We are a small yard that builds workboats to order, each for a single customer. Harbour authorities and survey firms now ask us for an uncrewed electric surface vessel with a sensor mast and a small towed underwater sensor.

1. 25 vessels a year. Changes between customers must not need new hull tooling.
2. At most 6.0 m long without the towed sensor, 2.2 m wide and 1,050 kg ready to run, to suit our trailers.
3. Draft at most 0.75 m. For slipping, the drive must lift above the keel line on remote command.
4. Electric propulsion of 25 kW continuous on a 350 V system, for at least 45 minutes. Short sprints at 20 knots with payload.
5. 200 kg of mission payload on an open, self-draining deck.
6. The drive bolts on with the ABYC S-12 outboard pattern: 327 and 251 mm across, rows 203 mm apart.
7. It must push its stern sideways from standstill, and go astern.
8. A day and thermal camera at least 1.8 m above the water, with an all-round view.
9. The mast also takes a radar (four M6 on 80 x 64 mm), a flat satellite antenna (four M6 on 110 x 110 mm) and two positioning antennas (1 inch, 14 threads an inch).
10. The towed body holds a sensor cartridge 62 mm in diameter and 205.8 mm long. At least 80 m of line out, 1 kN pull, recovery at 0.3 m/s or faster, with nobody aboard.
11. It lies in salt water all season. High-voltage and control electronics to IP67. It must float when swamped.
12. Thrust must stop when every radio link is lost, and by hand from either side of the deck.
13. Recharging within 4 hours from a 400 V three-phase 16 A shore supply.

# The design

## What the boat has to bear

I budget 910 kg ready to run. A sum over the pieces comes nearer 940 kg, so with payload I size for 1,150 kg. A 3 g landing on 2 m² of bottom gives 1,150 x 9.81 x 3 / 2 = 17 kPa. The propeller may push 3 kN ahead, astern or, at full lock, sideways. The line pulls 1 kN in normal work.

## A hull that planes and needs no mould

A displacement hull of the full 6.0 m runs out of speed at √(9.81 x 6 / 2π) = 3.1 m/s, about 6 knots. So this is a planing V hull with 18° deadrise. A moulded hull would tie each customer's change to a tool, so I weld it from laser-cut 5052-H32 plate. Every skin curves about parallel lines only, so flat blanks can be rolled without stretching.

The bottom is 4 mm, the sides 3 mm. Frames stand 435 apart aft, with stringers 400 and 620 from the centreline. The largest panel there, 416 x 435, sees about 0.31 x 0.017 x 416² / 4² = 57 MPa, against roughly 90 MPa for welded 5052.

Three bulkheads divide the hull. The 28 kWh, 200 kg battery lies low amidships in its own bay and lifts out through a 1,220 x 700 hatch. Foam blocks line the sides of this bay and of the machinery bay.

## Steering the leg, not the head

Pushing sideways takes 90° of steering each way. A conventional outboard turns its whole head, whose tail here reaches some 380 from the steering axis. The well walls stand 266 from the centreline, so it would hit them. I keep the head still and turn only the lower leg.

A 2.5 Nm servo motor works through 50:1 planetary gears and an 18:72 spur pair: 2.5 x 200 x 0.8 = 400 Nm at 45°/s. The motor's vertical shaft twists the leg with 66 Nm at peak. The rest holds 3 kN of side force acting 110 mm off the axis.

## Power down the leg

The liquid-cooled motor gives 25 kW, or 40 kW briefly, at 5,800 rpm. A 13:26 bevel pair halves the speed and brings 127 Nm peak to the propeller. The gearcase has no room for a larger pair, so 40 kW is for sprints only.

The overhung gears bend both shafts at their keyed seats, by an estimated 110 to 120 MPa at peak, still to be tested. Both are therefore 17-4PH, not 316. The propeller's rubber bush slips at 250 Nm when a blade strikes.

## Lifting the drive

The propeller line lies 602 below the trim axis, so 3 kN makes 1.8 kNm; with the drive's weight it is about 2.0 kNm. A 50 bore ram gives 39 kN at 200 bar. Its lever is 94 mm at running trim, or 3.7 kNm, and 58 mm fully raised, or 2.25 kNm.

Going astern, the ram becomes a tie: 1,806 / 0.094 = 19 kN, of which some 8 kN pulls its foot off the transom. The four bolts of the prescribed pattern lie too high for that, so a third pair of M12 sits beside the foot.

## Towing past the raised lid

The drive lifts a hinged lid as it rises. With the lid at 50°, its end stands about 1,300 above the keel line, and a tow line on the centreline, at about 830, would foul it. Winch and sheave therefore stand 500 to port. The stern hoop reaches 444. From the drum's inboard end the line passes it at about 466, which still leaves 20.

Six layers of 28 turns hold 97 m of 4 mm line. The drum is 112 wide and 2.1 m from the sheave, a fleet angle of 1.5°, so I leave out a spooling gear. The winch's 105 Nm pulls 1.03 kN on the outermost layer. A clutch slips at 150 Nm, 1.5 to 1.8 kN in the line, below the 2.5 kN weak link and the line's 6 kN. A proximity switch in the flared guide stops the winch when the body docks.

## A mast that leaves the deck open

A single pole would stand in the payload deck and bring all its bending into one spot of 4 mm plate. Two bent 40 x 3 hoops of 6061-T6 instead straddle the deck, with feet 1,640 apart on the side decks and the winch beneath. A 50 mm square post carries camera, satellite antenna and positioning antennas. The radar sits on the top plate.

The post hides about 22° astern from the camera, so a fixed day and thermal pair, 45° wide, looks aft from a shelf behind it. With side and stern lights alone the boat could run only by day in clear weather. A white masthead light therefore stands on a level shelf ahead of the post, 1.13 m above the side lights, where 1 m is the least. It lies lower than the satellite antenna's face and takes none of its sky.

## How 25 a year get made

Plate parts are laser-cut, with threads drilled and tapped in jigs. Gunwales, hoops and rails are bent in T4 and then aged. Leg and drive housing are sand-cast A356: patterns pay at this number, dies don't. They ask for cored rooms and machined seats. The propeller is investment-cast phosphor bronze. Hoods, camera shells and corner caps are printed in PA12, so a sensor change costs no tool. Battery, motor, inverter, charger, ram, servo, winch drive and sensors are bought.

## Leads, hoses and stopping

Control leads pass the battery outboard of its hatch, 378 from the centreline, so the pack lifts out between them. Motor cables and coolant hoses hang in slack loops beside the head and enter through gland posts, and the hood comes off without unplugging them. Glycol cools charger, inverter and motor; sea water cools the glycol.

The contactors' feed runs in series through two deck buttons, the radio stop, the link contacts and two relays. The link contacts of radio and router lie in parallel, so one lost link doesn't stop the boat, but losing both does.

## Building and servicing

Keel, frames, transom and stringers slot together first, then skins, decks and rails are welded on. After painting come foam and the bench-built drive, whose transom bolts go in from inside before the machinery fills its bay. Then follow the equipment through the hatches, the winch and the equipped mast. The propeller shaft comes out as one cartridge.

The well lid has no latch, since the drive must open it with nobody aboard. Its lanyard stops it at 60° but wouldn't hold it open for service. That takes a loose webbing strap, 25 wide and 2.2 m long, which isn't in the model yet and has to join the boat's kit. Run by hand through the lid's hand hole and round the stern hoop, it draws the lid taut against the lanyard, 10° above the raised drive.

## Check against the brief

- **Volume and changes:** met; a customer's changes to decks and mounts take new cutting files and drilling jigs, but no mould and no new gunwale section.
- **Length, beam, mass:** met at 5.36 m and 1.98 m; 910 to 940 kg is an estimate, to be weighed.
- **Draft and lift:** draft met unloaded, at 0.66 m with the leg upright. Loaded, with it trimmed 5° under, about 0.72 m of the 0.75 m is an estimate; that waterline has to be worked out with the payload at its furthest aft, then measured. Lift met: at 60° of trim the drive's lowest point is about 247 mm above the keel line.
- **Power and endurance:** met on paper; 25 kW with losses takes about 21 of 28 kWh in 45 minutes.
- **20 knots loaded:** to be tested. Drag of 0.18 of the weight is 2.0 kN, or 35 kW at the shaft with a 60 % efficient propeller.
- **Payload and drainage:** payload missed in a hard landing. The deck is sized for 2 kN, to be load-tested. That is the payload at rest; a 3 g landing makes it 200 x 9.81 x 3 = 5.9 kN. The deck lies 280 above the unloaded waterline. It drains aft, round the edges of the well lid and over a 6 mm lip at the stern, and through two forward scuppers.
- **Bolt pattern:** met; 327 and 251 mm across, in rows 203 mm apart.
- **Sideways and astern thrust:** the leg turns 90° each way and the motor reverses, but the strength isn't shown. With the leg turned halfway to full lock, the trim pin reaches 184 MPa of the 205 or so that it bears. That last tenth must cover the drive's weight and shocks too, so the pin has to be worked out again with them, in 17-4PH if need be, and then load-tested.
- **Camera:** height met at 2.0 m. All-round view met by two cameras together: the fixed pair's 45° covers the 22° behind the post, with (45 - 22) / 2 = 11° to spare on each side.
- **Other sensor mounts:** met; four M6 on 80 x 64 mm for the radar, four on 110 x 110 mm for the satellite antenna, and two 1-14 studs.
- **Towing:** the sensor cartridge fits at nominal sizes, with 0.2 mm to spare in length; tolerances that keep this gap have still to be set for the housing and both caps. Length and speed are met by rating, with 90 m out and 0.34 m/s on the innermost layer. The pull is met at the winch, with 1.03 kN on a full drum, but missed at the towed body: the line rubs round up to 90° of the guide's flare, and at a friction of 0.15 that leaves 1.03 x 0.79 = 0.81 kN. Spooling is to be tested.
- **Salt water and IP67:** anodes sit on hull, bracket, head and leg; the bought high-voltage units, the control boxes below deck and the mast's junction box are rated IP67. The winch drive, the trim ram, the load pin, the service battery, the steering encoder and the camera turret as a whole have no rating yet: the makers must confirm the first five, and the turret's seals need an immersion test. A season afloat is to be tested.
- **Swamped:** missed with payload, else to be tested. I estimate 1.1 times the boat's budgeted weight, which doesn't cover the payload: 1.1 x 910 = 1,001 kg against 940 + 200 = 1,140 kg.
- **Stops:** met in the circuit, to be tested afloat.
- **Recharging:** 28 / 11 = 2.5 hours at full power; the slower end of the charge is to be tested.

Three needs are still missed, and the model that follows has none of the changes that they ask for. All three points hold up its release.

1. Foam: 1.1 x 1,140 - 1,001 = 253 litres more, fore and aft, in spaces that can flood. The sponsons are welded shut, so each needs a port to take its share. How the swamped boat then trims has to be worked out with it.
2. Deck: stiffening worked out for the 5.9 kN, and the load test raised to it.
3. Winch: a gearmotor rated at least 102 / 0.79 = 129 Nm at the same speed, which draws more current. The line's friction in the guide is a guess, to be measured before the motor is chosen.

design.py (build123d, millimetres) builds the pieces and their assembly, and ends with product, the parts list, where each made piece names the folder of its shop programs. Its other words: bodies: what moves as one, the first standing still; joins: how the copies of a body hold; joints: a tree, each at 0 in the pose drawn; stops: copies that meet at the end of a range; loops: pins that close a linkage; couples: gears, screws, belts and cables; followers: pushed along until they touch; cables: drawn only; order: each copy with the way it comes from, and how far; show: about six seconds of the product at work; carries: the load of its use; yearly: how many are made in a year; spec: the ratings, loads, sizes and flows of such a product; drives: what moves each axis; tools: tool points with their payload; balances: it walks, flies, swims or balances; unit: two parts of one bought reducer or screw. Part 1 of 7:

FILE: design.py
"""Uncrewed surface vessel: welded aluminium planing hull, steerable electric drive, sensor mast and towing winch."""
import math
from functools import cache

from build123d import *


# X runs aft from the bow, Z up from the keel line, and port is -Y.
KEEL_HEIGHT = 415  # above the towed body's underside
SEAM, TIGHT, SLOT_PLAY = 0.15, 0.03, 0.3  # root gap of welds on rolled plates and where only a corner bears, and play of a plate in its slot
PORT, STARBOARD = -1, 1
SIDES = (PORT, STARBOARD)
UP, DOWN, AFT, AHEAD, TO_PORT, TO_STARBOARD = (0, 0, 1), (0, 0, -1), (1, 0, 0), (-1, 0, 0), (0, -1, 0), (0, 1, 0)
CLEAR = {3: 3.4, 4: 4.5, 5: 5.5, 6: 6.6, 8: 9, 10: 11, 12: 13, 14: 15.5}  # clearance holes
GLAND_THREAD, SMALL_GLAND_THREAD, GLAND_PITCH, GLAND_BORE = 25, 16, 1.5, 18  # M25 x 1.5 and M16 x 1.5, EN 60423
SMALL, LARGE, MULTIWAY, TWIN = "Small gland", "Large gland", "Multiway gland", "Twin gland"
MAST_SOCKET, COAX_SOCKET, BILGE_OUTLET, SEA_OUTLET = "Mast socket", "Coaxial socket", "Bilge outlet", "Cooling outlet"
GLAND_THREADS = dict.fromkeys((SMALL, MAST_SOCKET, COAX_SOCKET), SMALL_GLAND_THREAD) | dict.fromkeys((LARGE, MULTIWAY, TWIN, BILGE_OUTLET, SEA_OUTLET), GLAND_THREAD)
BILGE_HOSE, COOLING_HOSE = (19, 25), (10, 16)  # bore, which is that of their tails, and outside
TAIL_END, HOSE_BEND = 55, 75  # a tail's reach from its fitting's seat, and the radius of the hose's bends
EDGE_BREAK = 0.4  # on the cut edges that a hand or a line meets
CUT = Mode.SUBTRACT


def corners(x, y, centre=(0, 0)):
    return [(centre[0] + a * x, centre[1] + b * y) for a in SIDES for b in SIDES]


def polar(radius, count, first=0):
    return [(radius * math.cos(a), radius * math.sin(a)) for a in (math.radians(first + 360 * k / count) for k in range(count))]


def steps(first, last, count):
    return [first + (last - first) * k / count for k in range(count + 1)]


# ---- Hull lines: the corner points of each line, which the rolls round off
STEM = [(35, 955), (262, 688), (512, 491), (770, 269), (1026, 123), (1292, 45), (1590, 6), (4400, 6)]
DEADRISE = 18
BOTTOM_RULING = (0.95, 1, math.tan(math.radians(DEADRISE)))
CHINE = [(130, 752), (440, 622), (760, 526), (1100, 444), (1500, 364), (2000, 292), (2600, 254), (3300, 225), (4900, 218)]
KNUCKLE = [(0, -240, 775), (620, 405, 642), (950, 620, 590), (1320, 778, 546), (1740, 870, 504), (2250, 905, 462), (3000, 912, 438), (3800, 893, 432),
           (5200, 850, 424)]  # breadths
LOWER_RULING, UPPER_RULING = (-1.05, 0.24, 1), (-0.88, 0.1, 1)
SHEER = [(5170, 861, 476), (4210, 890, 476), (3760, 913, 686), (3400, 926, 727), (2680, 946, 786), (1920, 943, 841), (1430, 906, 865), (1040, 814, 879),
         (710, 658, 882), (420, 433, 882), (130, 52, 880)]
SHEER_HOLLOW = 450  # radius where the gunwale levels out into the platform
RUBBING_STRIP, RUBBING_D = [(1320, 573), (1550, 548), (1780, 526), (2010, 506), (2240, 491), (2470, 480), (2700, 473), (2930, 468), (3170, 465), (3415, 463)], 20
RUBBING_TAPER = 3
HEEL, STEP, SPONSON_FOOT, SPONSON_HEAD = (4170, 0), (4225, 125), (4730, 240), (4782, 476)
TRANSOM_X = STEP[0]
BOW_EYES = [((297, 641), 20), ((337, 608), 16)]
BOW_CAP_SCREWS = [(182, -10), (182, 10)]

# ---- Hull structure
KEEL_T, BOTTOM_T, SIDE_T, FRAME_T, DECK_T, TRANSOM_T, BED_T, PAD_T = 8, 4, 3, 4, 4, 6, 10, 12
KEEL_PROUD, KEEL_DEPTH, CHINE_PROUD = 11, 79, 0.6
STRAKE_ENDS, STRAKE_T, STRAKE_W = (1260, 2420), 10, 22
STRINGERS, STRINGER_DEPTH = (400, 620), 70
STRINGER_LIMBER_D, STRINGER_LIMBER_AHEAD = 30, 35  # a half-round hole ahead of each frame lets bilge water down to the pumps
FRAME_PITCH = 435
STATIONS = [TRANSOM_X - 4 - FRAME_PITCH * k for k in range(6, 0, -1)]
BULKHEADS = (960, STATIONS[0], STATIONS[3])
BOW_FRAME_X, FORE_FRAME_X, SPONSON_FRAME_X = 600, 1285, 4480
BAY_HALF, FLOOR_Z, SHELF_Z, WELL_HALF, WELL_END = 360, 175, 390, 266, 5125
DECK_Z, FOREDECK_Z = 580, 989
UNDER_DECK = DECK_Z - DECK_T
COAMING, COAMING_Y = [(900, 450), (1500, 700), (2100, 740), (4400, 740)], 740
SIDE_DECK_LIP = 12  # inboard of the coaming
# Gunwale and fender sections: X inboard from the side plate, Y up from its top edge
GUNWALE_IN, GUNWALE_OUT, GUNWALE_H, FENDER_OUT = 50, -14, 110, -46
GUNWALE = [(GUNWALE_IN, 0), (GUNWALE_OUT, 0), (GUNWALE_OUT, 76), (-10, 90), (-1, 102), (12, 108), (22, GUNWALE_H), (GUNWALE_IN, GUNWALE_H)]
GUNWALE_HOLLOW = [(47.5, 2.5), (-11.5, 2.5), (-11.5, 75.5), (-7.5, 89), (0.5, 100), (13, 105.5), (22, 107.5), (47.5, 107.5)]
CAP_BOND = 0.6  # polyurethane line round each corner cap's spigot, which takes up the scatter of the bent gunwale
FENDER = [(GUNWALE_OUT, 2), (-36, 9), (FENDER_OUT, 34), (-36, 59), (GUNWALE_OUT, 66)]
FENDER_TRACK = [(GUNWALE_OUT, 31.5), (-19, 31.5), (-19, 28), (-21.5, 29.5), (-21.5, 38.5), (-19, 40), (-19, 36.5), (GUNWALE_OUT, 36.5)]  # a T inside the fender
GUNWALE_SECTION = GUNWALE[:2] + FENDER_TRACK + GUNWALE[2:]
STERN_BEAM_X, STERN_BEAM_W, STERN_HALF = 5222, 30, 807
SKIRT, SKIRT_SLANT = (10, 26, 910), 60
RAIL_D, RAIL_IN, RAIL_RISE, RAIL_BEND, RAIL_ENDS, RAIL_POSTS, POST_D = 20, 36, 46, 44, (3882, 820), (1445, 1580, 2365, 2970), 16
RAIL_POST_H = RAIL_RISE - RAIL_D / 2 - TIGHT
CLEAT_D, CLEAT_LEG_D, CLEAT_LENGTH, CLEAT_H, CLEAT_FOOT, CLEAT_SPLAY = 16, 20, 226, 64, 54, 17
CLEAT_DOUBLER = (170, 84)
BOW_CLEAT, STERN_CLEAT = (515, 380, 18), (4085, 795)
HOOP_X, HOOP_HALF, HOOP_TOP, HOOP_D, HOOP_BEND, HOOP_FOOT_T = 3935, 430, 826, 28, 90, 6  # breadth
HOOP_SCREWS = [(-34, 0), (34, 0)]
# Hatches: forward and aft edge of the opening, half breadth at each, and screw spaces along a side
HATCHES = {"bow": (225, 720, 22, 290, 2), "electronics": (1090, 1580, 350, 350, 2), "battery": (1660, 2880, 350, 350, 4), "service": (2965, 3265, 200, 200, 1),
           "machinery": (3345, 4150, 350, 350, 3)}
VENTILATORS, VENTILATOR_THREAD = {"electronics": [(1200, 0)], "battery": [(1790, 0), (2750, 0)], "machinery": [(3480, 0)]}, 63
HATCH_RIM, GASKET = (16, 32), 15  # the rim's edges, measured from the opening, and the gasket's square section
HATCH_SCREW_LINE = sum(HATCH_RIM) / 2
LATCHED = ("battery", "machinery")  # these open by hand, over the pack's disconnect and the seacock
LATCH_THREAD, LATCH_HOLE, LATCH_STUD, LATCH_CAM = 10, 8, 5, 3
HATCH_STIFFENERS, STIFFENER = (1335, 1965, 2270, 2575, 3610, 3880), (30, 20, 660)
HANDLE_D, HANDLE_H, HANDLE_Y, HANDLE_FEET = 12, 44, 270, [(-55, 0), (55, 0)]
LID_HINGE, LID_HINGE_Y = (4205, 0, 591), 170
# A polyester lanyard from an eye on the starboard well wall to one under the lid is taut at 60 degrees, so that wind or a wave can't throw the lid over
WALL_EYE, LID_EYE, LANYARD_D, LANYARD_BIGHT_Z = (4680, 540), (4720, 235), 5, 300
PAD_EYE, PAD_EYE_T, PAD_EYE_HOLE = (40, 26), 8, 12
FOAM, FOAM_Y, FORE_FOAM, FORE_FOAM_Y = (425, 400, 270), 620, (425, 340, 220), 560  # floats the budgeted 910 kg 1.1 times over when swamped, but not the payload as well
BULKHEAD_GLAND_Z = 488
# The control leads pass the battery outboard of its hatch, held in every frame: side, height, gland, and where they leave their box
LANE_Y = 378
LANES = {"stops": (STARBOARD, 540, MULTIWAY, -30), "aerials": (STARBOARD, 500, MULTIWAY, 55), "mast supply": (STARBOARD, 460, SMALL, 95),
         "supply": (STARBOARD, 420, SMALL, 15), "slip ring": (PORT, 500, SMALL, 95), "mast data": (PORT, 460, SMALL, 15), "CAN": (PORT, 420, SMALL, -30)}
LANE_GLANDS = {(side * LANE_Y, z): kind for side, z, kind, _ in LANES.values()}
BULKHEAD_GLANDS = {BULKHEADS[1]: LANE_GLANDS,
                   BULKHEADS[2]: LANE_GLANDS | {(y, BULKHEAD_GLAND_Z): kind for y, kind in ((-120, SMALL), (-25, LARGE), (25, LARGE), (120, SMALL))}}
BAY_DRAIN, HOSE_UNION = (BULKHEADS[1], 28, 40), (BULKHEADS[2], -320, 410)
# The drive's lines hang in loops beside its head, 65 longer than the way from gland to gland: side, height on the transom, x on the head, gland
LOOP_Y, LOOP_BIGHT, LOOP_SAG, LOOP_BEND = 222, 252, 16, 96
LOOPS = {"U": (PORT, 502, -40, LARGE), "V": (PORT, 464, 0, LARGE), "W": (PORT, 426, 40, LARGE),
         "return": (STARBOARD, 502, -40, LARGE), "feed": (STARBOARD, 464, 0, LARGE), "signals": (STARBOARD, 426, 40, TWIN)}
TRANSOM_GLANDS = {name: (side * LOOP_Y, z, kind) for name, (side, z, _, kind) in LOOPS.items()} | {
    "trim": (180, 530, SMALL), "trim sensor": (140, 530, SMALL), "dock switch": (-245, 380, SMALL), "sea out": (238, 545, SEA_OUTLET),
    "aft bilge": (-192, 545, BILGE_OUTLET), "fore bilge": (-238, 545, BILGE_OUTLET)}
RISER_X, STOP_BUTTON, VENTS, VENT_THREAD = 2990, (2700, 700), [(2480, 800), (3450, 760)], 12
HAND_HOLE, HAND_HOLE_D = (2860, 715), 150  # reaches the mast's plugs and the stop button's terminals
# Leads that rise through the deck and go out through a coaming: x, y of the deck gland, height and fitting in the coaming
RISERS = {"port stop": (RISER_X, -382, 640, SMALL), "starboard stop": (RISER_X, 382, 640, SMALL), "mast data": (RISER_X, -342, 680, MAST_SOCKET),
          "mast supply": (RISER_X, 342, 680, MAST_SOCKET), "router": (3050, 382, 680, COAX_SOCKET), "radio": (3090, 382, 690, COAX_SOCKET)}
SOUNDER_AT, SOUNDER_STEM = (3060, 250), 51
HULL_ANODE_AT = (4475, 254)  # on each well wall, under the waterline
DRAIN, DRAIN_THREAD, DRAIN_BOSS_T, LIMBER = (312, 32), 16, 8, 30  # in the lowest corner of each sponson's sole
# The deck's forward corners drain down through the chine flats, 155 above the waterline, when a load trims the boat by the bow
SCUPPER_AT, SCUPPER_D, SCUPPER_WALL, SCUPPER_MITRE, SCUPPER_OUTLET, SCUPPER_SEAT = (1015, 440), 50, 3, 13, 42, 25
INTAKE_AT, INTAKE_HOLE, INTAKE_BORE, SEACOCK_Z, SEACOCK_H = (4110, 125), 21.5, 13, 10, 85
PIPE_THREAD, PIPE_PITCH, SCOOP_STEM = 20.955, 1.814, 22  # G 1/2, ISO 228
BUSH_HOLE, CABLE_WAY = 18, 28  # for push-in cable bushes
HULL_EARTH, BRACKET_EARTH, HEAD_EARTH, EARTH_TAG = (3060, 130), (-155, 385), (-125, -125), 24
STRAP_BIGHT, STRAP_BEND = (4335, -140, 240), 32  # the head's bonding strap hangs in a loop, which is still slack with the drive fully raised

# ---- Equipment below deck: x, y, length, width, height and number of sockets
UNITS = {"charger": (3545, -205, 360, 220, 130, 5), "inverter": (3930, -205, 320, 220, 110, 9), "contactor box": (3495, 20, 280, 130, 140, 9),
         "converter": (3740, 20, 170, 130, 70, 3),
         "exchanger": (3935, 20, 180, 80, 70, 4), "service battery": (3500, 228, 290, 180, 200, 5), "coolant tank": (3735, 228, 130, 140, 190, 2),
         "coolant pump": (3890, 228, 130, 80, 90, 3), "sea pump": (4060, 228, 130, 80, 90, 3), "load centre": (3115, -60, 260, 190, 70, 18),
         "galvanic isolator": (3190, 130, 100, 70, 50, 2)}
HOSE_TAILS = {"charger": (2, 4), "inverter": (3, 8), "exchanger": (0, 1, 2, 3), "coolant tank": (0, 1), "coolant pump": (0, 1), "sea pump": (0, 1)}
BED_Z, UNIT_FOOT, SOCKET_H = FLOOR_Z + BED_T, 6, 18
BATTERY_X, BATTERY, BEARER_Y, BATTERY_FOOT = 2220, (1100, 580, 240), 315, 8
BATTERY_SCREWS = steps(-480, 480, 3)
BILGE_PUMPS, BILGE_SCREWS, KEEL_TOP = (2830, 4090), [(-45, 0), (45, 0)], STEM[-1][1] + KEEL_DEPTH
PUMP_SEAT, PUMP_SEAT_Z, PUMP_OUTLET = (116, 72), 31, (0, -24, 125)  # in the bottom of the V, on the keel's starboard side
BOX_X, BOX_Y, BOX, BOX_WALL, BOX_LID = 1355, 165, (380, 260, 110), 4, 14
BOX_FEET, BOX_LID_SCREWS, BOX_PLATE_SCREWS, BOX_PLATE_Z, BOX_PLATE_T = corners(204, 106), corners(179, 119), corners(160, 100), 14, 5
BOX_Z = SHELF_Z + BED_T
BOX_GLAND_Z, BOX_GLANDS = BULKHEAD_GLAND_Z - BOX_Z, (-85, 0, 85)  # in the forward wall; those of the lanes are in the outboard wall
BOARD, BOARD_AT, BOARD_SCREWS, BOARD_SPACER = (130, 110, 1.6), (-80, 0), corners(60, 50), 8
BOARD_PLUGS = {"supply": (55, -32), "contactors": (55, -14), "port stop": (55, 2), "starboard stop": (55, 18), "mast": (55, 34), "computer": (-55, -30),
               "network": (-55, -8), "autopilot": (-55, 14), "router": (20, -46), "radio": (16, 46), "link": (33, 46)}
MODULE_AT, MODULE_SCREWS = [(70, -55), (70, 55)], [(-52, 0), (52, 0)]

# ---- Drive: trim bracket and yoke
TRIM_AXIS, RAM_HEAD, RAM_FOOT, TRIM_RANGE = (4290, 430), (4375, 390), (4268, 165), (-5, 60)
# The outboard pattern of ABYC S-12, 327 and 251 across and 203 between rows, and a third pair beside the ram's foot that takes its pull
TRANSOM_BOLTS = [(side * y, z) for y, z in ((163.5, 457), (125.5, 254), (70, 145)) for side in SIDES]
BRACKET_T, CHEEK_Y, ARM_Y, ARM_T, PIN_D, PIN_PLAY = 12, 120, 34, 15, 25, 0.06
KEEPER = (8.5, 34, 6)  # bore, outside and thickness; it bridges a gear's bore under its screw's full force and the thrust astern
OUTER_ARM_Y, OUTER_ARM_T, PIN_WAY = 90, 20, 36  # the outer arms carry the side thrust at full lock, the inner ones the ram
RAM_BORE, RAM_D = 50, 64  # 39 kN at 200 bar: 3660 Nm at running trim and 2250 Nm fully raised, against 2000 Nm of thrust and weight
TILT_TUBE_D, TILT_TUBE_HALF, BUSH_D = 50, CHEEK_Y - 5, 32
TILT_TUBE_BORE, TILT_TUBE_SEAT = 30, TILT_TUBE_HALF - 33
TILT_TUBE_END = [(TILT_TUBE_BORE / 2, TILT_TUBE_SEAT), (BUSH_D / 2, TILT_TUBE_SEAT), (BUSH_D / 2, TILT_TUBE_HALF - 1), (BUSH_D / 2 + 0.5, TILT_TUBE_HALF),
                 (TILT_TUBE_D / 2 - 0.5, TILT_TUBE_HALF), (TILT_TUBE_D / 2, TILT_TUBE_HALF - 0.5)]
BUSH = [(12.55, -30), (15.5, -30), (16.04, -28.5), (16.04, 0), (22, 0), (22, 4.7), (13, 4.7), (12.55, 4.2)]
ANODE_AT, ANODE_SCREWS = (82, 225), [(0, -35), (0, 35)]
TRIM_SENSOR_AT, TRIM_SENSOR_SCREWS = (68, TRIM_AXIS[1]), [(0, -40), (0, 40)]

# ---- Drive: head and leg; X runs from the steering axis
STEER_X, PROP_Z = 4570, -172
COLLAR_Z, PLATE_Z, HOUSING_Z, RIM_Z, MOTOR_Z, HOOD_TOP = 16, 18, 28, 292, 310, 520
CEILING_Z, CEILING, CEILING_R = 290, ((-120, 280), (-112, 112)), 90  # the motor plate's raw underside; its rim is faced after welding
# Rows of the lofts: height, nose, tail, half breadth, fullness
HOUSING = [(HOUSING_Z, -130, 166, 76, 2), (62, -134, 176, 80, 2), (105, -141, 211, 89, 2.1), (160, -150, 261, 107, 2.3), (215, -160, 309, 131, 2.6),
           (252, -168, 328, 143, 2.7), (RIM_Z + 3, -175, 338, 150, 2.8)]
HOUSING_ROOM = [(48, -123, 155, 69, 2), (105, -133, 197, 80, 2.1), (160, -142, 251, 99, 2.3), (215, -148, 296, 118, 2.6), (252, -151, 308, 124, 2.7),
                (RIM_Z + 6, -154, 315, 128, 2.8)]
STRUT = [(-184, -126, 58, 11, 1.8), (-145, -127, 74, 28, 1.8), (-105, -127, 85, 33, 1.8), (-47, -127, 114, 33, 1.8), (12, -127, 146, 39, 1.8)]
SKEG = [(-356, 20, 76, 4, 2.5), STRUT[0]]
COLLAR = (-131, 151, 72, 2)
BULLET = [(0, -118), (18, -106), (36, -78), (49, -35), (54, 10), (55, 45)]
OIL_CHAMBERS = [[(-168, -72, -36, 13, 2.4), (-105, -92, -36, 15, 2.4), (-22, -96, -36, 16, 2.4)],
                [(-145, 33, 50, 9, 2.4), (-105, 34, 62, 11, 2.4), (-22, 36, 92, 16, 2.4)]]
NOSE_ROOM = [(0, -92), (12, -90), (25, -70), (34, -40), (35, -20), (0, -20)]
GEARCASE_END, GEARCASE_BORE, GEARCASE_FLOOR = 87, 84, -25
SHAFT_BORES = [(52.01, -10.2), (46.96, -122), (45.5, -150)]  # diameter and floor, from the top
LEG_SCREWS, LEG_DOWELS, LEG_DOWEL_D, CARRIER_SCREWS = corners(34, 17), [(-39, 0), (39, 0)], 10, polar(48.5, 6, 30)
LEG_DOWEL_LENGTH, LEG_DOWEL_HOLE = 22, LEG_DOWEL_D + 0.03  # pressed into the leg, and sliding in the steering tube; the aft one is a diamond pin
DOWEL_SEAT = 12  # the pressed length of every dowel
VENT_PLATE, VENT_PLATE_SCREWS = (-253, 292, 125, 2.4), [(-85, -28), (-85, 28), (110, -30), (110, 30)]
TAB_SCREWS = [(256, 0), (278, 0)]
TOWER_TOP, TOWER_D, TOWER_CORE, STEER_SEAT, LOWER_SEAT = 225, 104, 72, 79.97, (38, 70)
RIM_SCREWS = [(x, side * y) for x, y in ((-150, 75), (-61, 129), (80, 141), (216, 131), (311, 77)) for side in SIDES]
RIM_THREAD, RIM_BOSS, RIM_BOSS_FOOT = 19, (12, 11), 258  # a cast boss round each rim screw: radius at its top and its foot
RIM_DOWELS, RIM_DOWEL_D, RIM_DOWEL_LENGTH = [(10, -139), (150, 139)], 6, 24  # centre the motor on its shaft and set the steering mesh; the second is a diamond pin
YOKE_SEAT = ((-178, -45), (-136, 136))  # the motor plate's square nose
# The head lies awash, so every joint in it has a face seal: a cord squeezed by a quarter, which fills 70 % of its groove
CORD, GROOVE_W, GROOVE_DEPTH = 2, 3, 1.5
RIM_SEAL, COLLAR_SEAL, MOTOR_SEAL, SERVO_SEAL = (-158, 319, 132, 2.76), 58, 100, 66
OIL_PLUG_THREAD, OIL_PLUG_FACE, LEVEL_PLUG, FILLING_PLUG = 8, 16, (107, 0, -45), (0, -31.5, 132)  # in the strut, and under the bearing carrier
HOOD = [(MOTOR_Z, -116, 312, 122, 3), (HOOD_TOP, -112, 300, 112, 3)]
HOOD_WALL, HOOD_SPLIT, HOOD_SLOPE = 3, 125, Plane((338, 0, CEILING_Z), (1, 0, -1), (1, 0, 1))
HOOD_SCREWS = [(-129, 0), *((x, side * y) for x, y in ((106, 132), (160, 130), (255, 114)) for side in SIDES)]
GLAND_POST, HEAD_GLAND_Z, TERMINAL_BOX = ((-62, 62), (102, 110), (MOTOR_Z, 498)), 475, (104, 120)  # a post each side grips the lines; the hood lifts off over them
GRIP_SCREWS = corners(35, 52, (-135, 0))
MOTOR_D, MOTOR_H, MOTOR_SPIGOT, MOTOR_SCREWS = 180, 150, 90, polar(101, 4, 45)
SERVO_D, SERVO_SPIGOT, SERVO_SHAFT, SERVO_SCREWS = 80, 60, 25, corners(22, 46)
# The servo's motor gives 2.5 Nm at 1500 rpm; its planetary head and the spur pair make that 400 Nm at the leg, after a fifth is lost
SERVO_H, SERVO_RATIO, SERVO_CARRIER_D, SERVO_CARRIER, SERVO_SUN = 135, 50, 62, (10, 48), (12, 30)
SERVO_ROTOR_D, SERVO_ROTOR, SERVO_AIR_GAP = 48, (58, 102), 0.5
MODULE, WHEEL_TEETH, PINION_TEETH, BACKLASH, WHEEL_Z, HUB_TOP = 3, 72, 18, 0.2, (240, 262), 288
SERVO_X = MODULE * (WHEEL_TEETH + PINION_TEETH) / 2
PINION_HUB_D, PINION_TOP = 44, 287
STEER_RANGE, STOP_RADIUS, STOP_PIN, STOP_SEAT, STOP_DEPTH, STOP_LUG = 90, 88, 16, 15.97, 17, (50, 24)
BEVEL_TEETH, BEVEL_FACE, DRIVE_SHAFT_D, SLEEVE_LENGTH = (13, 26), 15, 20, 81.3
PINION_THREAD, PINION_THREAD_LENGTH, PINION_TOE = 10, 22, 28  # the pinion's nut, and its seat above the propeller's axis
SHIM = 0.5  # behind each bevel gear; gauged for each leg, from 0.2 to 0.8
# Turned pieces as (radius, length) outlines, with bearing seats m5 and N7
STEERING_TUBE = [(25.5, 12), (25.98, 12.5), (25.98, 16), (47, 16), (47, 27), (27.5, 27), (27.5, 53), (27, 54), (25.007, 54), (25.007, 223.5), (24.5, 224.5),
                 (22.49, 224.5), (22.49, 285), (20, 285), (20, 300), (19, 301)]
STEERING_TUBE_BORE = [(12.5, 301), (12.5, 26), (17.5, 26), (17.5, 13), (18, 12)]
# The drive shaft from each end to its collar. Below: thread, sliding seat of the pinion, bearing seat; the nut clamps pinion, sleeve, shim and bearing
# against the collar. Above: sliding seat of the rotor, relieved shank, and the seal's track, which nothing is pressed over
SHAFT_FOOT = [(4, -158), (5, -157), (5, -126), (9, -126), (9.99, -124), (9.99, -11.2), (10.006, -10.2), (10.006, 12), (13.5, 12)]
SHAFT_HEAD = [(9, 350), (9.99, 348), (9.99, 304), (10.5, 302), (10.5, 38), (11, 35), (11, 16), (13.5, 16)]
TUBE_RELIEF, TUBE_RELIEF_Z = 24.8, (LOWER_SEAT[1] + 1, TOWER_TOP - 17)  # between the two bearing seats
STEERING_SPACER = (51, 55, TOWER_TOP - 16 - LOWER_SEAT[1])  # ground to the tower's shoulders, so that the nut's force goes round the balls
PROP_SHAFT = [(12, 17), (12.506, 17.5), (12.506, 125), (15, 125), (15, 156), (14.5, 157), (12.49, 157), (12.49, 224.5), (12, 225), (8, 225), (8, 252), (7, 253)]
CARRIER = [(41, 52), (41.98, 54), (41.98, 74), (39.6, 74), (39.6, 78), (41.98, 78), (41.98, GEARCASE_END), (55, GEARCASE_END), (55, 94), (54, 95),
           (40, 95), (30, 155)]
CARRIER_BORE = [(24, 155), (23.485, 154), (23.485, 110), (20, 110), (20, 67), (23.485, 67), (23.485, 53), (24, 52)]
SPACER_LENGTH = CARRIER_BORE[3][1] - CARRIER_BORE[4][1]  # ground to set the tapered bearings, so that the keeper screw clamps solid
PROP_SEALS = 146  # where the two lip seals stand back to back: the inner one faces the oil, the outer one the sea
PROP_NUT, NUT_FLATS, NUT_FLATS_Z = [(25, 230), (25, 239), (18, 260), (6, 277)], 41, 239
# Keys to DIN 6885: width, height, length, depth in the shaft, and the middle along the shaft
KEYS = {"pinion": (6, 6, 28, 3.5, -109), "motor": (6, 6, 28, 3.5, 330), "crown": (8, 7, 32, 4, 35), "propeller": (8, 7, 50, 4, 192), "wheel": (14, 9, 56, 5.5, 255),
        "winch": (8, 7, 50, 4, 191), "servo": (8, 7, 45, 4, 264)}
PROP_HUB, PROP_HUB_D, PROP_PITCH, PROP_POSE = (160, 229.5), 58, 330, 27  # takes the motor's 40 kW at 2900 rpm and 26 knots
PROP_BUSH_D, PROP_BUSH = 42, (PROP_HUB[0], PROP_NUT[0][1])  # the nut clamps only the bush, whose rubber slips when a blade strikes
LEG_ANODE_SCREWS = [(47.5, -9), (47.5, 9)]  # on the starboard side of the gearcase
BLADE = [(20, 46, 27, 198), (40, 56, 15, 199), (65, 74, 8, 202), (90, 88, 4.5, 206), (115, 86, 3, 211), (135, 62, 1.8, 216), (146, 24, 0.6, 220)]  # radius, chord, camber, rake
BLADE_EDGE, BLADE_ANGLES = 1.8, (0, 120, 240)

# ---- Mast, measured from the middle between its feet
MAST_LEAN = 4.5
MAST = Pos(3137, 0, 856) * Rot(0, MAST_LEAN, 0)
ARCH_D, ARCH_WALL, ARCH_X, ARCH_BEND = 40, 3, 132, 160
FOOT, FOOT_Y, FOOT_BOLTS = (360, 100, 10), 820, corners(164, 32)
ARCH_KNEE, ARCH_SHOULDER = (FOOT_Y, 150), (640, 890)  # breadths
ARCH_GAP = ARCH_X - ARCH_D / 2 - 0.1
GUSSET_H, SIDE_PLATE_Z, SIDE_PLATE_H, LIGHT_SCREWS = 80, 442, 310, [(-28, 0), (28, 0)]
LIGHT_WEDGE_T, LIGHT_WEDGE_FLOOR, WEDGE_SCREWS = 13, 4, [(-16, 13), (16, 13)]  # levels each side light on its leaning plate
RUNG = (24, 6)  # section of the rungs between the hoops, and of the rib along the foot of each side plate
TOP_Z, TOP_T, TOP_HALF = ARCH_SHOULDER[1] + ARCH_D / 2, 10, 240
ROOF_Z = TOP_Z + TOP_T
POST_W, POST_WALL, POST_RAKE, POST_LENGTH, POST_FLANGE_T, PANEL_TILT = 50, 3, 7.2, 668, 8, -2.4
POST = Pos(7, 0, ROOF_Z + POST_FLANGE_T) * Rot(0, POST_RAKE, 0)
POST_SCREWS = corners(40, 48, (7, 0))
PANEL_SEAT = POST * Pos(0, 0, POST_LENGTH) * Rot(0, PANEL_TILT, 0)
PANEL, PANEL_SEAM, PANEL_SCREWS, SHELF_T = (335, 290, 40), 28, corners(55, 55), 8
RADAR_X, RADAR_D, RADAR_H, RADAR_SCREWS = -128, 142, 216, corners(40, 32)
CAMERA_X, CAMERA_Z, CAMERA_SCREWS = -82, 1216, polar(72, 4, 45)
ANTENNA_X, ANTENNA_Y, ANTENNA_THREAD = 64, 260, 25.4  # 1 inch, 14 turns an inch
FLOODLIGHT_Y, FLOODLIGHT_PIVOT, FLOODLIGHT_HALF, FLOODLIGHT_SCREWS = -172, (-98, 92), 55, [(-58, -25), (-58, 25)]
FLOODLIGHT_AIM, FLOODLIGHT_LOCK = 10, (15, -22)  # a screw on the inboard side fixes the aim
STERN_LIGHT_X, STERN_LIGHT_SCREWS, JUNCTION_SCREWS = 128, [(0, -45), (0, 45)], corners(85, 102)
AERIAL_AT = (-10, 185)  # on the top plate's starboard side
# Two level shelves on the post, for the masthead light and the fixed stern camera: length, width, and the heights along the post of shelf and cable port
MASTHEAD_SHELF, STERN_SHELF = (240, 78, 644, 560), (90, 56, 480, 531)
MASTHEAD_X, MASTHEAD_LIGHT, MASTHEAD_SCREWS, MASTHEAD_WAY = -94, (44, 44, 30), [(0, -29), (0, 29)], (84, 0)
STERN_CAMERA_X, STERN_CAMERA, STERN_CAMERA_SCREWS, STERN_PORT_Y = 14, (60, 50, 50), [(-18, 0), (18, 0)], 9

# ---- Camera turret, measured from its underside
TURRET = MAST * Pos(CAMERA_X, 0, CAMERA_Z)
TURRET_BASE = [(97, 0), (97, 8), (87, 53), (89, 55), (89, 59), (85, 62)]  # with a bead under the seam
PAN_CROWN, PAN_SEAL = [(79.5, 62), (79, 65.5), (50.7, 67)], (85, 100, 7)  # the crown sheds water from the seal, under the yoke's skirt
YOKE = [(110, -63, 63, 66, 2.3), (190, -59, 59, 73, 3), (250, -59, 59, 74, 3), (312, -59, 59, 64, 3)]
TILT_Z, HEAD_R, HEAD_HALF, HEAD_FACE, HEAD_SPLIT = 247, 66, 40, -58, -44
PAN_SCREWS, TILT_SCREWS, BEZEL_SCREWS = polar(22, 4, 45), polar(32, 3, 90), corners(30, 20)
TILT_FLANGE, TILT_SEAL, TILT_SEAL_SEAT = 61, (50, 3), (58, 2.2)  # each tilt motor's flange squeezes an O-ring in a recess, which shuts its bore
TILT_NOSE, TILT_STUB, HEAD_RECESS = 34, 9, (54, 33)  # each tilt motor reaches into a recess in the head, which makes room for a rotor 36 x 21
PAN_PLUG = (14, 4)
PAN_MOTOR_R, PAN_STATOR_R = 44, 39  # an air gap 78 across and 9 long carries the rated 1.2 Nm
BOND = 0.15  # epoxy line that takes up the scatter of printed seats
SLIP_RING_SEAT = 12.5 / 2 + BOND
OPTICS = {"daylight": (-15, 44, 76, 28), "thermal": (22, 26, 46, 14)}  # height, width, length, window

# ---- Winch, and towing gear
TOW_Y = -500  # on the port quarter, where the line passes outboard of the stern hoop, the well lid and the raised drive
# Six layers of 28 turns; the drum is narrow enough to spool by itself, at a fleet angle of 1.5 degrees
WINCH_X, WINCH_Z, DRUM_D, DRUM_HALF, DRUM_FLANGE_D, DRUM_FLANGE_T, COIL_D = 3150, 798, 160, 56, 280, 6, 208
DRUM_WALL = 10  # bears the squeeze of all six layers, wound at the rated pull
WINCH_CHEEK_Y, WINCH_CHEEK_T, WINCH_SHAFT_D, DRUM_BOLT_Y = DRUM_HALF + 82, 6, 25, DRUM_HALF + 24
WINCH_SHAFT = (-WINCH_CHEEK_Y - 50, WINCH_CHEEK_Y + 100)
BEARING_FLANGE_T, BEARING_HOLE, BEARING_BOLT = 16, 16, 14  # UCFL 205, JIS B 1559
WINCH_MOTOR, WINCH_MOTOR_D = (-50, 54), 84  # below the drum's axis, and out from the cheek
WINCH_BED_Z = DECK_Z + PAD_T
LINE_ANCHOR_TAIL, LINE_ANCHOR_H = 6, 24  # the short thread of a stock M16 gland ends flush with the flange
DRUM_BOLT_HOLE = 8.4  # M8, ISO 273 fine
WINCH_FEET, WINCH_BEARING_BOLTS, WINCH_UNIT_SCREWS = corners(100, WINCH_CHEEK_Y + 43), [(-49.5, 0), (49.5, 0)], corners(25, 48)
INSERT_Y, SET_SCREW_Z = WINCH_CHEEK_Y - 36, 4.5
LEAD_BORE, LEAD_BORE_DEPTH, LEAD_EXIT, LEAD_EXIT_Z = 12, 98, 6, 3 - INSERT_Y  # the way through the shaft to the slip ring
DRUM_HUB = [(13, 0), (19.5, 0), (19.9, 0.5), (19.9, 6), (25, 6), (25, 39), (24, 40), (13, 40), (12.5, 39.5), (12.5, 0.5)]
WINCH_GLAND, SLIP_RING_GLAND = (RISER_X, TOW_Y + WINCH_CHEEK_Y + WINCH_CHEEK_T + WINCH_MOTOR[1]), (3045, -392)
# On deck across from the winch: the shore breaker with the charging inlet in its outboard wall, and the 24 V main switch
SHORE_AT, SHORE_BOX, SHORE_SCREWS, INLET_Z = (3238, 362), (96, 110, 150), corners(33, 65), 95
SWITCH_AT, SWITCH_HOLE, SWITCH_SCREWS, SWITCH_STUDS, SWITCH_DEPTH = (3146, 362), 54, corners(27, 27), [(-14, 0), (14, 0)], 50
DECK_GLANDS = {(x, y): SMALL for x, y, *_ in RISERS.values()} | {WINCH_GLAND: LARGE, SLIP_RING_GLAND: SMALL}
SHEAVE_AT, SHEAVE_HALF, SHEAVE_PIN_D, TOW_CHEEK_Y, TOW_CHEEK_T, TOW_CABLE_D = (5263, 734), 13.5, 12, 14, 8, 4
SHEAVE_R, SHEAVE_ROOT, SHEAVE_GROOVE, SHEAVE_FLARE, SHEAVE_BORE = 44, 38, 4.5, 15, 17.95  # the line bends on 20 diameters, in a round groove
SHEAVE_BUSH = (12.04, 18.04, 25)  # 12 E7 x 18 r7 x 25, pressed into the sheave
SHEAVE_MOUTH = [(SHEAVE_BORE / 2 + 0.5, SHEAVE_HALF), (SHEAVE_BORE / 2, SHEAVE_HALF - 1)]  # leads the bush in
TOW_PAD_X, TOW_PAD, TOW_SCREWS = 5153, (108, 140), corners(38, 50)
TOW_BASE_T, TOW_KNEE_Y, TOW_KNEE_Z, FENDER_GAP = 15, 60, 500, 56
GUIDE_X, GUIDE_TOP = 5273, 534
GUIDE_BELL, GUIDE_THROAT = [(22, 470), (82, 327)], [(11, 389), (79, 321)]  # ends of the arcs that flare from neck and bore
GUIDE_FLARE, GUIDE_LIP = GUIDE_THROAT[1][0] - GUIDE_THROAT[0][0], GUIDE_BELL[1][0] - GUIDE_THROAT[1][0]  # the line turns a full 90 degrees, then meets a round lip
# The towed cap's shoulder lands in the bell at this slope, square across the face of the dock switch
DOCK_SLOPE, DOCK_GAP, DOCK_THREAD, DOCK_LENGTH = 30, 1, 12, 50
DOCK_SEAT_D, DOCK_SEAT_Z = 24, 23  # spot face for its lock nut
DOCK_SWITCH = Pos(0, GUIDE_THROAT[1][0], GUIDE_THROAT[0][1]) * Rot(-DOCK_SLOPE, 0, 0) * Pos(0, 0, -GUIDE_FLARE)
FISH_AT, FISH_D, FISH_BORE, FISH_HALF, FISH_THREAD = (6175, TOW_Y, 53 - KEEL_HEIGHT), 84, 70, 131, 74
SENSOR_D, SENSOR_LENGTH, POTTED_LENGTH = 62, 205.8, 188  # the potting carries sound from the wall to the hydrophone
FISH_MOUTH = [(39, 131), (38, 129), (38, 113), (37, 113), (37, 100), (36.2, 100), (36.2, 94), (35, 94)]
FISH_CAP = [(36, -28), (37, -27), (37, -14), (37.5, -14), (37.97, -13), (37.97, -9), (36.5, -9), (36.5, -6), (37.97, -6), (37.97, 0), (42, 0), (52, 13), (53, 16),
            (53, 22), (51.5, 24.8), (39, 32)]


# ================================================================ Lofting tools
def rounded_path(points, radii=None, flat=8):
    """Straights and arcs through corner points, as (start, heading, length, axis, radius). Without a radius a corner is rounded as far as its neighbours allow."""
    points = [Vector(p) for p in points]
    runs, here = [], points[0]
    for k, (a, b, c) in enumerate(zip(points, points[1:], points[2:])):
        into, out = (b - a).normalized(), (c - b).normalized()
        angle, given = math.radians(into.get_angle(out)), radii[k] if radii else None
        reach = given * math.tan(angle / 2) if given else (min((b - a).length, (c - b).length) - flat) / 2
        radius, start = reach / math.tan(angle / 2), b - into * reach
        runs += [(here, into, (start - here).length, None, 0), (start, into, radius * angle, into.cross(out).normalized(), radius)]
        here = b + out * reach
    return runs + [(here, (points[-1] - here).normalized(), (points[-1] - here).length, None, 0)]


def turned(vector, axis, angle):
    return vector * math.cos(angle) + axis.cross(vector) * math.sin(angle) + axis * (axis.dot(vector) * (1 - math.cos(angle)))


def station(runs, distance, across=(0, 0, 0)):
    """Point, heading and the untwisted cross direction at a distance along a path."""
    across = Vector(across)
    for k, (start, heading, length, axis, radius) in enumerate(runs):
        if distance <= length or k == len(runs) - 1:
            if not radius:
                return start + heading * distance, heading, across
            arm, angle = heading.cross(axis) * radius, distance / radius
            return start - arm + turned(arm, axis, angle), turned(heading, axis, angle), turned(across, axis, angle)
        distance, across = distance - length, turned(across, axis, length / radius) if radius else across


def path_length(runs):
    return sum(run[2] for run in runs)


def root(function, low, high):
    """Where a function passes zero between two values."""
    rising = function(high) > function(low)
    for _ in range(24):
        middle = (low + high) / 2
        low, high = (low, middle) if (function(middle) > 0) == rising else (middle, high)
    return middle


def to_side(points, side):
    return [(x, side * y, z) for x, y, z in points]


class Rolled:
    """One face of a plate that is rolled or folded about parallel lines, the rulings."""

    def __init__(self, points, ruling, radii=None, flat=8):
        self.ruling = Vector(ruling).normalized()
        self.runs = rounded_path([Vector(p) - self.ruling * self.ruling.dot(Vector(p)) for p in points], radii, flat)
        self.base = Plane(self.runs[0][0], self.runs[0][1], -self.ruling)
        self.axes = [tuple(v) for v in (self.base.origin, self.base.x_dir, self.base.y_dir, self.ruling)]
        self.table = [(*self.local(start)[:2], heading.dot(self.base.x_dir), heading.dot(self.base.y_dir), length,
                       -radius * round(axis.dot(self.ruling)) if radius else 0)
                      for start, heading, length, axis, radius in self.runs]

    def local(self, point):
        offset = [p - o for p, o in zip(point, self.axes[0])]
        return [sum(p * a for p, a in zip(offset, axis)) for axis in self.axes[1:]]

    def unrolled(self, point):
        """The run that a point lies over, its place along that run and along the ruling, and its height above the face."""
        a, b, v = self.local(point)
        places = [((a - a0) * cos + (b - b0) * sin, (b - b0) * cos - (a - a0) * sin, radius) for a0, b0, cos, sin, _, radius in self.table]
        k = max((k for k in range(1, len(places)) if places[k][0] >= 0 and places[k - 1][0] >= 0), default=0)
        u, w, radius = places[k]
        if radius:
            u, w = abs(radius) * math.atan2(u, abs(radius - w)), radius - math.copysign(math.hypot(u, radius - w), radius)
        return k, u, v, w

    def height(self, point):
        return self.unrolled(point)[3]

    def y_at(self, x, z, height=0):
        return root(lambda y: self.height((x, y, z)) - height, -400, 1600)

    def z_at(self, x, y=0, height=0):
        return root(lambda z: self.height((x, y, z)) - height, -100, 1300)

    def plate(self, thickness, *limits):
        """The plate on this face, within the limiting solids, with square-cut edges. A negative thickness lies under the face."""
        faces, back = [], self.ruling * -6000
        for run in self.runs:
            ends = [station([run], run[2] * share)[0] + back for share in (0, 0.5, 1)]
            faces.append(Face.extrude(Edge.make_three_point_arc(*ends) if run[4] else Edge.make_line(ends[0], ends[2]), back * -2))
        for limit in limits:
            faces = [kept for face in faces if (common := face & limit) for kept in common.faces()]
        first = faces[0].position_at(0.5, 0.5)
        way = math.copysign(1, self.height(first + faces[0].normal_at(first)))
        return Solid.thicken(Shell(faces), thickness * way)


def prism(outline, plane, low, high):
    """A limiting solid. The outline is a list of corners, in which a list stands for a fair curve."""
    return Solid.extrude(plane.offset(low) * outline_face(outline), plane.z_dir * (high - low))


def outline_face(outline):
    groups = [[Vector(p) for p in item] if isinstance(item, list) else [Vector(item)] for item in outline]
    edges = [Edge.make_spline(group) for group in groups if len(group) > 1]
    edges += [Edge.make_line(a[-1], b[0]) for a, b in zip(groups, groups[1:] + groups[:1]) if (a[-1] - b[0]).length > 1e-6]
    face = Face(Wire(edges))
    return face if face.normal_at().Z > 0 else -face


def swept(section, runs, across):
    """A section drawn along a path without twist; its X lies across."""
    bars, distance = [], 0
    for start, heading, length, axis, radius in runs:
        face = Plane(start, station(runs, distance, across)[2], heading) * section
        bars.append(Solid.revolve(face, math.degrees(length / radius), Axis(start - heading.cross(axis) * radius, axis)) if radius else Solid.extrude(face,
                heading * length))
        distance += length
    joints = [Plane(run[0], z_dir=run[1]) for run in runs]
    inner = lambda face, k: 0 < k < len(runs) and all(abs(joints[k].to_local_coords(Vector(v)).Z) < 1e-4 for v in face.vertices())
    return Solid(Shell([face for k, bar in enumerate(bars) for face in bar.faces() if not inner(face, k) and not inner(face, k + 1)]))


def oval(nose, tail, half, fullness, z=0):
    """A level, streamlined outline: a fullness of 2 is an ellipse, 3 is nearly square."""
    power = lambda v: math.copysign(abs(v) ** (2 / fullness), v)
    return Face(Wire([Edge.make_spline([Vector((nose + tail) / 2 + (tail - nose) / 2 * power(c), half * power(s), z) for c, s in polar(1, 16)], periodic=True,
                                       parameters=list(range(17)))]))


def faired(rows, inset=0):
    return Solid.make_loft([oval(nose + inset, tail - inset, half - inset, fullness, z).outer_wire() for z, nose, tail, half, fullness in rows])


# ================================================================ Features, for use inside BuildPart
def along_x(x=0, y=0, z=0):
    """Its X is to starboard, its Y up, its Z aft."""
    return Plane((x, y, z), TO_STARBOARD, AFT)


def along_y(x=0, y=0, z=0, side=PORT):
    """Its Y is up and its Z points to that side."""
    return Plane((x, y, z), (-side, 0, 0), (0, side, 0))


def block(x, y, z, radius=0, mode=Mode.ADD):
    solid = Solid.make_box(x[1] - x[0], y[1] - y[0], z[1] - z[0], Plane((x[0], y[0], z[0])))
    add(solid.fillet(radius, solid.edges().filter_by(Axis.Z)) if radius else solid, mode=mode)


def span(size, middle=0):
    return middle - size / 2, middle + size / 2

def bosses(diameter, low, high, points=((0, 0),), plane=Plane.XY, mode=Mode.ADD):
    add([Solid.make_cylinder(diameter / 2, high - low, Plane(plane.from_local_coords((*p, low)), plane.x_dir, plane.z_dir)) for p in points], mode=mode)


def holes(diameter, low, high, points=((0, 0),), plane=Plane.XY):
    bosses(diameter, low, high, points, plane, CUT)


def spun(outline, plane=Plane.XY, mode=Mode.ADD):
    """Revolves a (radius, length) outline about the plane's Z."""
    revolve(plane.location * (Plane.XZ * outline_face(outline)), Axis(plane.origin, plane.z_dir), mode=mode)


def slab(outline, low, high, plane=Plane.XY, mode=Mode.ADD):
    extrude(plane.offset(low) * outline_face(outline), high - low, plane.z_dir, mode=mode)


def face_groove(bore, face, centre=(0, 0)):
    """The groove for an O-ring of this bore in a level face."""
    inner, outer = span(GROOVE_W, (bore + CORD) / 2)
    spun([(inner, 0), (inner, -GROOVE_DEPTH), (outer, -GROOVE_DEPTH), (outer, 0)], Plane((*centre, face)), CUT)


def key_seat(name, radius):
    """A closed keyway on the +X side of a shaft along Z."""
    width, _, length, depth, middle = KEYS[name]
    seat = Solid.make_box(depth + 1, width, length, Plane((radius - depth, -width / 2, middle - length / 2)))
    add(seat.fillet(width / 2 - 0.001, seat.edges().filter_by(Axis.X)), mode=CUT)


def keyway_top(name, radius):
    return radius - KEYS[name][3] + KEYS[name][1] + 0.3


def keyway(name, radius, low, high):
    block((0, keyway_top(name, radius)), span(KEYS[name][0]), (low, high), mode=CUT)


def blind_thread(size, face, depth, points=((0, 0),), plane=Plane.XY):
    """Tapped holes that go this deep from a face, up or down, with the tap drill's run beyond."""
    drill, way = {5: 4.2, 6: 5, 8: 6.8, 16: 14}[size] / 2, math.copysign(1, depth)
    floor = depth + way * size / 2
    for p in points:
        spun([(0, 0), (size / 2, 0), (size / 2, depth), (drill, depth), (drill, floor), (0, floor + way * drill * math.tan(math.radians(31)))],
             Plane(plane.from_local_coords((*p, face)), plane.x_dir, plane.z_dir), CUT)


# ================================================================ Hull lines
@cache
def profile_face(line):
    return Rolled([(x, 0, z) for x, z in line], TO_STARBOARD)


@cache
def bottom_face(side=STARBOARD):
    return Rolled([(x, 0, z) for x, z in STEM], *to_side([BOTTOM_RULING], side))


@cache
def lower_face(side=STARBOARD):
    return Rolled(to_side(KNUCKLE, side), *to_side([LOWER_RULING], side))


@cache
def upper_face(side=STARBOARD):
    return Rolled(to_side(KNUCKLE, side), *to_side([UPPER_RULING], side))


@cache
def coaming_face(side=STARBOARD):
    return Rolled([(x, side * y, 0) for x, y in COAMING], UP)


def on_mast(x, y, z):
    return (MAST * Pos(x, y, z)).position


STEM_FACE, CHINE_FACE, KNUCKLE_FACE = profile_face(tuple(STEM)), profile_face(tuple(CHINE)), profile_face(tuple((x, z) for x, _, z in KNUCKLE))
STRAKE_FACE = profile_face(tuple((x, z - SEAM) for x, z in CHINE))
SIDE_DECK_DROP = [(3789, 0, 787), (4232, 0, DECK_Z)]
SIDE_DECK_FACE = Rolled([(900, 0, 986), (1430, 0, 970), on_mast(-1220, 0, -DECK_T), on_mast(275, 0, -DECK_T), *SIDE_DECK_DROP, (4400, 0, DECK_Z)], TO_STARBOARD,
                        [12000, 6000, 4000, 1180, 60])
SHEER_RUNS = {side: rounded_path(to_side(SHEER, side), [SHEER_HOLLOW] + [None] * (len(SHEER) - 3), 1.6 * RAIL_D) for side in SIDES}
SHEER_ACROSS = {side: Vector(UP).cross(SHEER_RUNS[side][0][1]).normalized() for side in SIDES}
SHEER_LENGTH = path_length(SHEER_RUNS[STARBOARD])


def on_sheer(distance, inboard=0, up=0):
    """A point of the starboard gunwale's section, at a distance from the stern."""
    point, heading, across = station(SHEER_RUNS[STARBOARD], distance, SHEER_ACROSS[STARBOARD])
    return point + across * inboard + heading.cross(across) * up


def sheer_distance(x, inboard=0, up=0):
    return root(lambda s: on_sheer(s, inboard, up).X - x, -100, SHEER_LENGTH + 200)


def gunwale_point(x, inboard, up):
    return on_sheer(sheer_distance(x, inboard, up), inboard, up)


def gunwale_line(first_x, last_x, count):
    """The plan of the gunwale's inner face, where the decks meet it."""
    return [(x, gunwale_point(x, GUNWALE_IN + SEAM, GUNWALE_H - DECK_T).Y) for x in steps(first_x, last_x, count)]


def sheer_place(distance, inboard, up, side):
    """A place on the gunwale, with Z up from it and X along it."""
    point, heading, across = station(SHEER_RUNS[side], distance, SHEER_ACROSS[side])
    return Plane(point + across * inboard * side + heading.cross(across) * up, heading, heading.cross(across)).location


def side_view(outline):
    return prism(outline, Plane.XZ, -1200, -KEEL_T / 2 - TIGHT)


def line_of(face, height):
    return [(x, face.z_at(x, 0, height)) for x in steps(40, 4840, 80)]


def stern_limit():
    return side_view([(0, -20), (HEEL[0] - 9, -20), STEP, SPONSON_FOOT, SPONSON_HEAD, (SPONSON_HEAD[0], 1000), (0, 1000)])


def sloping(foot, head, thickness):
    """The middle plane of a plate across the hull, whose outer face runs from foot to head."""
    slope = Vector(head[0] - foot[0], 0, head[1] - foot[1]).normalized()
    return Plane((foot[0], 0, foot[1]), TO_STARBOARD, Vector(TO_STARBOARD).cross(slope)).offset(-thickness / 2)


HEEL_PLANE, SOLE_PLANE, SPONSON_END_PLANE = sloping(HEEL, STEP, TRANSOM_T), sloping(STEP, SPONSON_FOOT, BOTTOM_T), sloping(SPONSON_FOOT, SPONSON_HEAD, BOTTOM_T)
TRANSOM_PLANE = along_x(TRANSOM_X - TRANSOM_T / 2)


def hull_edge(plane, thickness, low, high, gap=SEAM):
    """The starboard edge of a plate across the hull: up the bottom, over the chine flat, up the side and round the gunwale."""
    faces = lambda s: [plane.origin + plane.y_dir * s + plane.z_dir * w for w in span(thickness)]
    breadth = lambda s, *skins: (min(skin.y_at(p.X, p.Z, gap) for p in faces(s) for skin in skins), s)
    if low is None:
        low = root(lambda s: min(bottom_face().height((p.X, KEEL_T / 2 + 1, p.Z)) for p in faces(s)) - SEAM, -50, 900)
    under = root(lambda s: min(map(CHINE_FACE.height, faces(s))) + SEAM, -600, 1200)
    over = root(lambda s: min(map(CHINE_FACE.height, faces(s))) - BOTTOM_T - gap, -600, 1200)
    knuckle = root(lambda s: KNUCKLE_FACE.height(faces(s)[0]), -600, 2000)
    sheer = root(lambda s: max(p.Z - gunwale_point(p.X, a, -SEAM).Z for p in faces(s) for a in (0, GUNWALE_IN)), 0, 2000)
    edge = [[breadth(s, bottom_face()) for s in steps(low, min(under, high), 12)]] if low < under else []
    if high > over:
        edge += [(edge[0][-1][0], over)] if edge else []
        edge += [[breadth(s, lower_face(), upper_face()) for s in steps(a, b, 5)]
                 for a, b in ((max(over, low), min(knuckle, high)), (knuckle, min(sheer, high))) if b > a]
    if high > sheer:
        inner = lambda s: min(gunwale_point(p.X, GUNWALE_IN + 2 * TIGHT, p.Z - gunwale_point(p.X, GUNWALE_IN, 0).Z).Y for p in faces(s))
        edge += [(inner(sheer), sheer), (inner(high), high)]
    return edge


def both_sides(edge, axis=0):
    """An outline from its half, mirrored in the first or second coordinate."""
    flip = lambda p: (p[0], -p[1]) if axis else (-p[0], p[1])
    return edge + [[flip(p) for p in item[::-1]] if isinstance(item, list) else flip(item) for item in edge[::-1]]


def handed(part, side):
    return part if side == STARBOARD else mirror(part, Plane.XZ)


# ================================================================ Shell plating
def on_bottom(x, y):
    """The inner face of the starboard bottom's flat run, with Z into the hull."""
    return Plane((x, y, bottom_face().z_at(x, y)), AFT, Vector(AFT).cross(Vector(BOTTOM_RULING)))


def make_bottom(side):
    with BuildPart() as plate:
        add(bottom_face().plate(-BOTTOM_T, side_view([line_of(CHINE_FACE, -SEAM / 3), (4840, -30), (40, -30)]), stern_limit()))
        if side == STARBOARD:
            holes(INTAKE_HOLE, -2 * BOTTOM_T, BOTTOM_T, plane=on_bottom(*INTAKE_AT))
            holes(SOUNDER_STEM + 1, -2 * BOTTOM_T, BOTTOM_T, plane=on_bottom(*SOUNDER_AT))
    return handed(plate.part, side)


SCUPPER_Z = CHINE_FACE.z_at(SCUPPER_AT[0], 0, BOTTOM_T + SEAM / 3)


def make_chine_flat(side):
    """It ends 5 wide at the bow; the weld fills the wedge ahead of it."""
    inner = lambda x: bottom_face().y_at(x, CHINE_FACE.z_at(x))
    outer = lambda x: lower_face().y_at(x, CHINE_FACE.z_at(x, 0, CHINE_PROUD), SEAM)
    first = root(lambda x: outer(x) - inner(x) - 5, 250, 600)
    last = root(lambda x: SOLE_PLANE.to_local_coords(Vector(x, 0, CHINE_FACE.z_at(x, 0, BOTTOM_T + 1))).Z - BOTTOM_T / 2, 4300, 4900)
    plan = [[(x, inner(x)) for x in steps(first, last, 90)], [(x, outer(x)) for x in steps(last, first, 90)]]
    with BuildPart() as plate:
        add(CHINE_FACE.plate(BOTTOM_T, prism(plan, Plane.XY, 0, 1000)))
        holes(SCUPPER_OUTLET, -2 * BOTTOM_T, BOTTOM_T, plane=Plane(Pos(*SCUPPER_AT, SCUPPER_Z) * Rot(0, SCUPPER_MITRE, 0)))
    return handed(plate.part, side)


def make_lower_side(side):
    tip = root(lambda x: lower_face().y_at(x, KNUCKLE_FACE.z_at(x)), 100, 400)
    band = [[(x, face.z_at(x, 0, height)) for x in steps(tip, 4840, 80)[::way]] for face, height, way in ((CHINE_FACE, CHINE_PROUD, 1), (KNUCKLE_FACE, -SEAM, -1))]
    with BuildPart() as plate:
        add(lower_face().plate(-SIDE_T, side_view(band), stern_limit()))
    return handed(plate.part, side)
